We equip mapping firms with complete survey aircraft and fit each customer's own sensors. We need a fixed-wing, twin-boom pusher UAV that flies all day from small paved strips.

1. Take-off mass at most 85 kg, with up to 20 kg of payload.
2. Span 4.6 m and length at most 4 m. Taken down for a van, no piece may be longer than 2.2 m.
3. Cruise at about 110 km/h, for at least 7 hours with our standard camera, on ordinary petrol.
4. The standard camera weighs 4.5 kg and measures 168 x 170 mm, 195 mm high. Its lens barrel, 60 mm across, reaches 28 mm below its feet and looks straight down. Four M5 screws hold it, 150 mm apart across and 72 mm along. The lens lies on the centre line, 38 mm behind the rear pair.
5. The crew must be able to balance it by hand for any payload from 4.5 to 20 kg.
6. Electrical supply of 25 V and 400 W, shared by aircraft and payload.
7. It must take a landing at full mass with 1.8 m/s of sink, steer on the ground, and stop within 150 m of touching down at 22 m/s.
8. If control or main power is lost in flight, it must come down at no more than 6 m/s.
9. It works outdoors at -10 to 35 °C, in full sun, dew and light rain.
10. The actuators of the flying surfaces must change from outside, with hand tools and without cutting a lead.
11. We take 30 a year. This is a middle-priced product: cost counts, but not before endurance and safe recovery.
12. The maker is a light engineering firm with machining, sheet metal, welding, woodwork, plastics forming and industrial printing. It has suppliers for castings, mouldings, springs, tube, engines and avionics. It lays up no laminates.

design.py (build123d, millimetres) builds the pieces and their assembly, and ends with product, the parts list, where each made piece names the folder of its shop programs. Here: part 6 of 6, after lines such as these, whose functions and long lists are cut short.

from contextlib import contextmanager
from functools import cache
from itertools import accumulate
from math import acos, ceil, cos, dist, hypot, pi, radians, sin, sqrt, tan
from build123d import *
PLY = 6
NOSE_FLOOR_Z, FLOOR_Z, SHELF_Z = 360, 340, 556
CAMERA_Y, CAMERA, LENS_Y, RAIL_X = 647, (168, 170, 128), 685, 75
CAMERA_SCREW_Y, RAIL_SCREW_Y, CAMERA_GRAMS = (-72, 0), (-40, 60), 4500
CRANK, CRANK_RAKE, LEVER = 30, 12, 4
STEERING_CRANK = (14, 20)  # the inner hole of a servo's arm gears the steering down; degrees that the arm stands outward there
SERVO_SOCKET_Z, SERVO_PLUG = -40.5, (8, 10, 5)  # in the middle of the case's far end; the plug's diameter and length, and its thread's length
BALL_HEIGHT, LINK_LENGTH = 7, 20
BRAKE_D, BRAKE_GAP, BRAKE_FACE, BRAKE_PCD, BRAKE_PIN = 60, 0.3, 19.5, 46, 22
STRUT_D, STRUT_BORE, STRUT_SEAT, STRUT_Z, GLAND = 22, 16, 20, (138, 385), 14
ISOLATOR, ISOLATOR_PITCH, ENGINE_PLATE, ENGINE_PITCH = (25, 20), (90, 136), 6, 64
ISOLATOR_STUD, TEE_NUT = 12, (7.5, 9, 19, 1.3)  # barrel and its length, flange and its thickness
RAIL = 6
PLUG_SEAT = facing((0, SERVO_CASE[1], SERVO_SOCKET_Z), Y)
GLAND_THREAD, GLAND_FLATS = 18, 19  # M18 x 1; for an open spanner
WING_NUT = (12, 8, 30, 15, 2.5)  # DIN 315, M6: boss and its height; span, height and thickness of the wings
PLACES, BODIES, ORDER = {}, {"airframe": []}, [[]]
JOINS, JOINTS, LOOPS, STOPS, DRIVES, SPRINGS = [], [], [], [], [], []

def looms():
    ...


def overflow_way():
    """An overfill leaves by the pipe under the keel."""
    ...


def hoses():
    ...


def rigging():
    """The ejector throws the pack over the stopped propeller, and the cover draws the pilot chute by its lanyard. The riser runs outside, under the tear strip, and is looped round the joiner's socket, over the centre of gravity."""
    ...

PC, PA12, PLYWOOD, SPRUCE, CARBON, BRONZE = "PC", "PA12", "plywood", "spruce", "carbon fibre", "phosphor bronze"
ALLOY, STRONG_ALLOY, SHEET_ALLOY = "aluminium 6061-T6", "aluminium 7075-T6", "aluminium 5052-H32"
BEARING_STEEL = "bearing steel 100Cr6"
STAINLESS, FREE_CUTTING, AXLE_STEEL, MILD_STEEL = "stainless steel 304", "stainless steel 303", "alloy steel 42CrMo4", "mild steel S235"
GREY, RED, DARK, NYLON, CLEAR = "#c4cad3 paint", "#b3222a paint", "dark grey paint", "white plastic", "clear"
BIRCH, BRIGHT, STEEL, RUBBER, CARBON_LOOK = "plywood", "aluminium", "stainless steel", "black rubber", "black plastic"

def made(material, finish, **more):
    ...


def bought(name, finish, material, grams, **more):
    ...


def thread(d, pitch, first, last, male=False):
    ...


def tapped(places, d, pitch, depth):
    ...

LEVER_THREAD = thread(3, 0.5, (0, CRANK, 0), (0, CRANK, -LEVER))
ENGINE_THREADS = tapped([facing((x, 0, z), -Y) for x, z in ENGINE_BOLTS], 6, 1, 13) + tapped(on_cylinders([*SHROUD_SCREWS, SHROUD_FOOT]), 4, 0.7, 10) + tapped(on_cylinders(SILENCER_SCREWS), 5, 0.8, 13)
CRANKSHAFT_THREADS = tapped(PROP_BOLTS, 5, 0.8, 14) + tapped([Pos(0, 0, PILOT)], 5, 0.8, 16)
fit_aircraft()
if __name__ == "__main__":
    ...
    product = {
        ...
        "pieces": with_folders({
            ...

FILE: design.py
            "Ignition lamp": bought("red panel LED 2 V 10 mA in M6 bush", "red plastic", "PBT-GF30", 2, threads=[thread(6, 0.75, (0, 0, 0), (0, 0, 7), True)]),
            "Survey camera": bought("survey payload: camera, recorder and cradle, 25 V 40 W", "dark grey paint", ALLOY, CAMERA_GRAMS),
            "Parachute": bought("packed recovery parachute 85 kg with pilot chute, and aramid riser in a cut-proof sleeve", "orange fabric", "fabric", 3500),
            "Parachute ejector": bought("parachute ejector 200 J: gas generator with 1.2 A igniter, closed lifting bag and plate", DARK, "PA6-GF30", 445),
            "Latch pin": made(FREE_CUTTING, STEEL),
            "Cover spring": made(STAINLESS, STEEL),
            "Servo": bought("brushless servo 40 x 20 mm, 18 to 30 V, 5 N m and 1.8 A at stall, with arm and socket", "black paint", ALLOY, 76, threads=tapped([PLUG_SEAT], 6, 0.75, SERVO_PLUG[2] + 0.5)),
            "Servo arm": bought("brushless servo 40 x 20 mm, 18 to 30 V, 5 N m and 1.8 A at stall, with arm and socket", RED, ALLOY, 6, threads=[LEVER_THREAD, *tapped([Pos(0, STEERING_CRANK[0], 0)], 3, 0.5, LEVER)]),
            "Servo plug": bought("screw-locking 3-pole servo plug M6 x 0.75, 3 A", "black plastic", "PBT-GF30", 3, threads=[thread(6, 0.75, (0, 0, 0), (0, 0, -SERVO_PLUG[2]), True)]),
            "Link ball": bought("ball link M3", "brass", "brass C360", 1),
            "Link eye": bought("ball link M3", "black plastic", "PA6-GF30", 1, threads=[thread(3, 0.5, (0, LINK_LENGTH, BALL_HEIGHT / 2), (0, LINK_LENGTH - 13, BALL_HEIGHT / 2))]),
            "Pushrod 45": {"bought": "ROD M3x45"},
            "Pushrod 55": {"bought": "ROD M3x55"},
            "Pushrod 90": {"bought": "ROD M3x90"},
            "Pushrod 150": {"bought": "ROD M3x150"},
            "Left servo cover": made(PA12, GREY),
            "Right servo cover": made(PA12, GREY),
            "Control horn": made(ALLOY, BRIGHT),
            "Flap horn": made(ALLOY, BRIGHT),
            "Hinge bracket": made(ALLOY, BRIGHT),
            "Joint strap": made(ALLOY, RED),
            "Left root stub": made(PA12, GREY),
            "Right root stub": made(PA12, GREY),
            "Left inner upper skin": made(PC, GREY),
            "Right inner upper skin": made(PC, GREY),
            "Left inner lower skin": made(PC, GREY),
            "Right inner lower skin": made(PC, GREY),
            "Left outer upper skin": made(PC, GREY),
            "Right outer upper skin": made(PC, GREY),
            "Left outer lower skin": made(PC, GREY),
            "Right outer lower skin": made(PC, GREY),
            "Inner nose strip": made(PC, CLEAR),
            "Left outer nose strip": made(PC, CLEAR),
            "Right outer nose strip": made(PC, CLEAR),
            "Left winglet": made(PA12, GREY),
            "Right winglet": made(PA12, GREY),
            "Boom saddle": made(PA12, GREY),
            "Inner flap": made(PA12, GREY),
            "Aileron and outer flap": made(PA12, GREY),
            "Inner rib": made(ALLOY, BRIGHT),
            "Inner middle rib": made(PLYWOOD, BIRCH),
            "Front bay web": made(PLYWOOD, BIRCH),
            "Short bay web": made(PLYWOOD, BIRCH),
            "Middle bay web": made(PLYWOOD, BIRCH),
            "Rear bay web": made(PLYWOOD, BIRCH),
            "Wing rib 1": made(ALLOY, BRIGHT),
            "Wing rib 2": made(ALLOY, BRIGHT),
            "Wing rib 3": made(PLYWOOD, BIRCH),
            "Wing rib 4": made(PLYWOOD, BIRCH),
            "Wing rib 5": made(PLYWOOD, BIRCH),
            "Wing rib 6": made(PLYWOOD, BIRCH),
            "Wing rib 7": made(PLYWOOD, BIRCH),
            "Flap servo rib": made(PLYWOOD, BIRCH),
            "Aileron servo rib": made(PLYWOOD, BIRCH),
            "Stringer 147": made(SPRUCE, SPRUCE),
            "Stringer 333": made(SPRUCE, SPRUCE),
            "Stringer 408": made(SPRUCE, SPRUCE),
            "Stringer 425": made(SPRUCE, SPRUCE),
            "Stringer 732": made(SPRUCE, SPRUCE),
            "Stringer 1246": made(SPRUCE, SPRUCE),
            "Stringer 1484": made(SPRUCE, SPRUCE),
            "Front spar web": made(PLYWOOD, BIRCH),
            "Spar doubler": made(ALLOY, BRIGHT),
            "Rear spar web": made(PLYWOOD, BIRCH),
            "Wing closing web": made(PLYWOOD, BIRCH),
            "Spar cap": bought("carbon strip 16 x 4 x 1492", CARBON_LOOK, CARBON, 148),
            "Wing joiner": bought("carbon tube 45 x 40 x 1743", CARBON_LOOK, CARBON, 902),
            "Locating tube": bought("carbon tube 20 x 16 x 1743", CARBON_LOOK, CARBON, 306),
            "Joiner stop": made(PLYWOOD, BIRCH),
            "Locator stop": made(PLYWOOD, BIRCH),
            "Connector": bought("keyed blind-mate socket with floating insert, 12 crimp contacts, 5 A", "black plastic", "PBT-GF30", 12),
            "Connector plug": bought("keyed blind-mate plug, 12 crimp contacts, 5 A", "black plastic", "PBT-GF30", 12),
            "Grommet": bought("rubber grommet for a 20 mm hole", RUBBER, "rubber", 2),
            "Pod joiner socket": bought("carbon tube 48 x 45.2 x 284", CARBON_LOOK, CARBON, 90),
            "Pod locator socket": bought("carbon tube 23 x 20.2 x 284", CARBON_LOOK, CARBON, 42),
            "Inner joiner socket": bought("carbon tube 48 x 45.2 x 426", CARBON_LOOK, CARBON, 135),
            "Inner locator socket": bought("carbon tube 23 x 20.2 x 426", CARBON_LOOK, CARBON, 63),
            "Outer joiner socket": bought("carbon tube 48 x 45.2 x 304", CARBON_LOOK, CARBON, 97),
            "Outer locator socket": bought("carbon tube 23 x 20.2 x 304", CARBON_LOOK, CARBON, 45),
            "Flap tie": bought("carbon tube 8 x 6 x 1007", CARBON_LOOK, CARBON, 34),
            "Wing hinge rod": made(STAINLESS, STEEL),
            "Sleeve core": made(PA12, NYLON),
            "Sleeve bulkhead": made(PA12, NYLON),
            "Boom bulkhead": made(PLYWOOD, BIRCH),
            "Boom sleeve": made(ALLOY, BRIGHT),
            "Boom": bought("carbon tube 70 x 66.3 x 1045, cross-drilled", GREY, CARBON, 642),
            "Tail sleeve": bought("carbon tube 66 x 63 x 150", CARBON_LOOK, CARBON, 71),
            "Left fin": made(PA12, GREY),
            "Right fin": made(PA12, GREY),
            "Fin tip": made(PA12, GREY),
            "Left rudder": made(PA12, GREY),
            "Right rudder": made(PA12, GREY),
            "Rudder hinge rod": made(STAINLESS, STEEL),
            "Stabilizer upper skin": made(PC, GREY),
            "Stabilizer lower skin": made(PC, GREY),
            "Stabilizer nose strip": made(PC, CLEAR),
            "Stabilizer rib": made(PLYWOOD, BIRCH),
            "Stringer 152": made(SPRUCE, SPRUCE),
            "Stringer 343": made(SPRUCE, SPRUCE),
            "Stringer 965": made(SPRUCE, SPRUCE),
            "Stabilizer closing web": made(PLYWOOD, BIRCH),
            "Stabilizer spar": bought("carbon tube 20 x 17 x 1086", CARBON_LOOK, CARBON, 147),
            "Stabilizer dowel": bought("carbon tube 8 x 6 x 1017", CARBON_LOOK, CARBON, 35),
            "Spar plug": made(ALLOY, BRIGHT),
            "Elevator": made(PA12, GREY),
            "Elevator hinge rod": made(STAINLESS, STEEL),
            "Main bow": made(STRONG_ALLOY, "grey paint"),
            "Upper leg band": bought("self-fusing silicone tape 10 mm", RUBBER, "silicone", 1),
            "Middle leg band": bought("self-fusing silicone tape 10 mm", RUBBER, "silicone", 1),
            "Lower leg band": bought("self-fusing silicone tape 10 mm", RUBBER, "silicone", 1),
            "Main axle": made(AXLE_STEEL, "zinc steel"),
            "Main hub": made(ALLOY, BRIGHT),
            "Main spacer": made(ALLOY, BRIGHT),
            "Main tyre": bought("foam-filled tyre 140 x 48", RUBBER, "rubber", 260),
            "Brake magnet": bought("electric wheel brake magnet 60 mm, 24 V 6 W, 6 N m", "blackened steel", "mild steel S235", 190, threads=[thread(4, 0.7, (0, BRAKE_PIN, 0), (0, BRAKE_PIN, 9))]),
            "Brake disc": bought("sprung brake armature 60 mm", STEEL, "mild steel S235", 60),
            "Nose hub": made(ALLOY, BRIGHT),
            "Nose spacer": made(ALLOY, BRIGHT),
            "Nose tyre": bought("foam-filled tyre 110 x 36", RUBBER, "rubber", 130),
            "Left fork leg": made(SHEET_ALLOY, DARK),
            "Right fork leg": made(SHEET_ALLOY, DARK),
            "Fork crown": made(ALLOY, DARK),
            "Piston": made(AXLE_STEEL, "chrome"),
            "Stroke stop": bought("polyurethane bump stop 20 x 13.6 x 12", RUBBER, "rubber", 2),
            "Strut tube": made(AXLE_STEEL, "zinc steel", threads=[thread(GLAND_THREAD, 1, (0, 0, STRUT_Z[0]), (0, 0, STRUT_Z[0] + GLAND))]),
            "Strut gland": made(BRONZE, BRONZE, threads=[thread(GLAND_THREAD, 1, (0, 0, 2), (0, 0, GLAND), True)]),
            "Strut spring": made("spring steel", "blackened steel"),
            "Spring plug": made(ALLOY, BRIGHT),
            "Link collar": made(ALLOY, DARK),
            "Brace collar": made(ALLOY, DARK),
            "Brace bush": made(BRONZE, BRONZE),
            "Circlip 22": bought("circlip DIN 471 22 x 1.2", "blackened steel", "spring steel", 2, flexible=True),
            "Upper scissor link": made(STAINLESS, STEEL),
            "Lower scissor link": made(STAINLESS, STEEL),
            "Brace stay": made(STAINLESS, STEEL),
            "Brace anchor": made(ALLOY, BRIGHT),
            "Pillow block": made(ALLOY, BRIGHT),
            "Steering arm": made(ALLOY, BRIGHT),
            "Engine": bought("opposed-twin two-stroke petrol motor 200 cm3, 14 kW, with generator 400 W", "dark grey paint", "aluminium A356", 2500, threads=ENGINE_THREADS),
            "Cylinder head": bought("opposed-twin two-stroke petrol motor 200 cm3, 14 kW, with generator 400 W", RED, ALLOY, 260),
            "Plug cap": bought("opposed-twin two-stroke petrol motor 200 cm3, 14 kW, with generator 400 W", RUBBER, "silicone", 45),
            "Generator": bought("opposed-twin two-stroke petrol motor 200 cm3, 14 kW, with generator 400 W", "black paint", ALLOY, 700),
            "Crankshaft": bought("opposed-twin two-stroke petrol motor 200 cm3, 14 kW, with generator 400 W", STEEL, "alloy steel 42CrMo4", 1200, threads=CRANKSHAFT_THREADS),
            "Throttle shaft": bought("opposed-twin two-stroke petrol motor 200 cm3, 14 kW, with generator 400 W", "brass", "brass C360", 15, threads=[LEVER_THREAD]),
            "Engine plate": made(STRONG_ALLOY, BRIGHT),
            "Isolator": bought("silicone isolator 25 x 20, M6 stud and M6 nut", RUBBER, "silicone", 24, threads=[thread(6, 1, (0, 0, 0), (0, 0, -ISOLATOR_STUD), True), thread(6, 1, (0, 0, ISOLATOR[1]), (0, 0, ISOLATOR[1] - 9))]),
            "Tee nut M6": bought("pronged tee nut M6 x 9", "zinc steel", MILD_STEEL, 4, threads=[thread(6, 1, (0, 0, TEE_NUT[3]), (0, 0, -TEE_NUT[1]))]),
            "Silencer": bought("aluminium silencer for 100 cm3 cylinder", BRIGHT, ALLOY, 210),
            "Cooling shroud": made(SHEET_ALLOY, "dark red paint"),
            "Propeller": bought("wooden pusher propeller 31 x 16 in", "beech", "beech", 380),
            "Spinner plate": made(ALLOY, BRIGHT),
            "Clamp plate": made(ALLOY, BRIGHT),
            "Spinner": bought("aluminium spinner cone 120 mm", BRIGHT, ALLOY, 150),
            "Cap screw M3x6": {"bought": "ISO4762 M3x6"},
            "Cap screw M3x8": {"bought": "ISO4762 M3x8"},
            "Cap screw M3x10": {"bought": "ISO4762 M3x10"},
            "Cap screw M3x12": {"bought": "ISO4762 M3x12"},
            "Cap screw M5x12": {"bought": "ISO4762 M5x12"},
            "Cap screw M5x20": {"bought": "ISO4762 M5x20"},
            "Cap screw M5x50": {"bought": "ISO4762 M5x50"},
            "Cap screw M5x60": {"bought": "ISO4762 M5x60"},
            "Cap screw M6x16": {"bought": "ISO4762 M6x16"},
            "Cap screw M6x85": {"bought": "ISO4762 M6x85"},
            "Button screw M4x8": {"bought": "ISO7380 M4x8"},
            "Button screw M4x10": {"bought": "ISO7380 M4x10"},
            "Button screw M4x16": {"bought": "ISO7380 M4x16"},
            "Button screw M4x20": {"bought": "ISO7380 M4x20"},
            "Button screw M5x12": {"bought": "ISO7380 M5x12"},
            "Button screw M5x22": {"bought": "ISO7380 M5x22"},
            "Button screw M6x12": {"bought": "ISO7380 M6x12"},
            "Button screw M6x20": {"bought": "ISO7380 M6x20"},
            "Button screw M6x30": {"bought": "ISO7380 M6x30"},
            "Button screw M8x65": {"bought": "ISO7380 M8x65"},
            "Flush screw M3x8": {"bought": "ISO10642 M3x8"},
            "Flush screw M3x12": {"bought": "ISO10642 M3x12"},
            "Set screw M3x3": {"bought": "ISO4026 M3x3"},
            "Set screw M4x5": {"bought": "ISO4026 M4x5"},
            "Tapping screw 9.5": {"bought": "TAPPING 2.9x9.5"},
            "Tapping screw 13": {"bought": "TAPPING 2.9x13"},
            "Tapping screw 19": {"bought": "TAPPING 2.9x19"},
            "Lock nut M5": {"bought": "ISO7040 M5"},
            "Washer M5": {"bought": "ISO7089 M5"},
            "Lock nut M6": {"bought": "ISO7040 M6"},
            "Wing nut M6": bought("self-locking wing nut M6, nylon insert", STEEL, STAINLESS, 8, threads=[thread(6, 1, (0, 0, 0), (0, 0, WING_NUT[1]))]),
            "Washer M6": {"bought": "ISO7089 M6"},
            "Lock nut M8": {"bought": "ISO7040 M8"},
            "Washer M8": {"bought": "ISO7089 M8"},
            "Lock nut M10": {"bought": "ISO7040 M10"},
            "Washer M10": {"bought": "ISO7089 M10"},
            "Thin nut M8": {"bought": "ISO4035 M8"},
            "Insert M3x6": {"bought": "INSERT M3x6"},
            "Insert M4x8": {"bought": "INSERT M4x8"},
            "Insert M6x10": {"bought": "INSERT M6x10"},
            "Dowel 4x14": {"bought": "ISO2338 4x14"},
            "Dowel 4x16": {"bought": "ISO2338 4x16"},
            "Dowel 4x28": {"bought": "ISO2338 4x28"},
            "Magnet": {"bought": "MAGNET 10x3"},
            "Bearing 608 inner ring": bought("BEARING 608-2RS", STEEL, BEARING_STEEL, 3),
            "Bearing 608 outer ring": bought("BEARING 608-2RS", STEEL, BEARING_STEEL, 9),
            "Bearing 6001 inner ring": bought("BEARING 6001-2RS", STEEL, BEARING_STEEL, 6),
            "Bearing 6001 outer ring": bought("BEARING 6001-2RS", STEEL, BEARING_STEEL, 15),
            "Bearing 6804 inner ring": {"bought": "BEARING 6804"},
            "Bearing 6804 outer ring": {"bought": "BEARING 6804"},
        }),
        "bodies": BODIES,
        "joins": JOINS,
        # The ranges of the control surfaces are the autopilot's limits
        "joints": JOINTS,
        "loops": LOOPS,
        "stops": STOPS,
        "springs": SPRINGS,
        "drives": DRIVES,
        "tools": [{"on": "Payload rail-1", "at": [0, CAMERA_Y, FLOOR_Z + PLY + RAIL], "payload_kg": 20}],
        "balances": True,
        "rolls": {"along": [0, -1, 0], "wheels": [["left wheel", "Main tyre-1"], ["right wheel", "Main tyre-2"], ["nose wheel", "Nose tyre-1"]]},
        # Rails. 25 V, 30 A: the battery, which the generator charges with 16 A, each behind its own fuse. All loads lie behind the master switch.
        #   25 V, 25 A: fused on the power board, to the servo board. 5 V, 2 A: converter on the power board, to autopilot, radio and sensors.
        #   22 V, 2 A: the parachute trigger's own battery, to the latch servo and then to the ejector's igniter. The blade antenna serves its receiver.
        # Each of ten servos (1.8 A at stall) and both brakes has its own fuse and lead on the servo board, and its own core in the autopilot's signal cable.
        #   That cable also brings back engine speed, head temperature and fuel level; the power board reports the bus voltage.
        # The leads to wing and tail part at a socket and plug in each root, panel, boom and stabilizer joint, and at a plug on each servo, where they lie slack.
        # The trigger acts on its own radio's order, or when the autopilot's pulse stops in flight: it stops the engine, draws the latch 1.5 s later, and fires the ejector 0.2 s after that.
        # The parachute switch lies in both cores of the igniter's lead: at safe it parts them from the trigger and shorts the igniter.
        # The regulator brakes the propeller, by shorting the generator, whenever the ignition is dead.
        # Ignition unit and fuel valve hang on the power board's relay, which holds only while both autopilot and trigger let it; the outside switch lies in series, with its lamp.
        # The Hall sensor's lead and both spark leads stay on the engine's side of the firewall; the camera has its own fused cable; each antenna has a coaxial lead.
        "cables": looms() + hoses() + rigging(),
        "order": ORDER[0],
        "show": [
            {"move": {"left aileron": 20, "right aileron": -15, "left elevator": 25, "right elevator": 25, "left rudder": 25, "right rudder": 25, "nose steering": 20, "propeller": 360}, "seconds": 1},
            {"move": {"left aileron": -15, "right aileron": 20, "left elevator": -25, "right elevator": -25, "left rudder": -25, "right rudder": -25, "nose steering": -20, "propeller": 1080}, "seconds": 1.5},
            {"move": {"left aileron": 0, "right aileron": 0, "left elevator": 0, "right elevator": 0, "left rudder": 0, "right rudder": 0, "nose steering": 0, "left flap": -25, "right flap": -25, "throttle": 75, "propeller": 2160}, "seconds": 1},
            {"move": {"roll": 1500, "left elevator": 15, "right elevator": 15, "propeller": 7200}, "seconds": 2.5, "steady": True},
        ],
        "spec": {"size": [4600, 3600, None], "grams": 49000 + CAMERA_GRAMS, "volts": 25, "watts": 400, "flows": [overflow_way()]},
    }
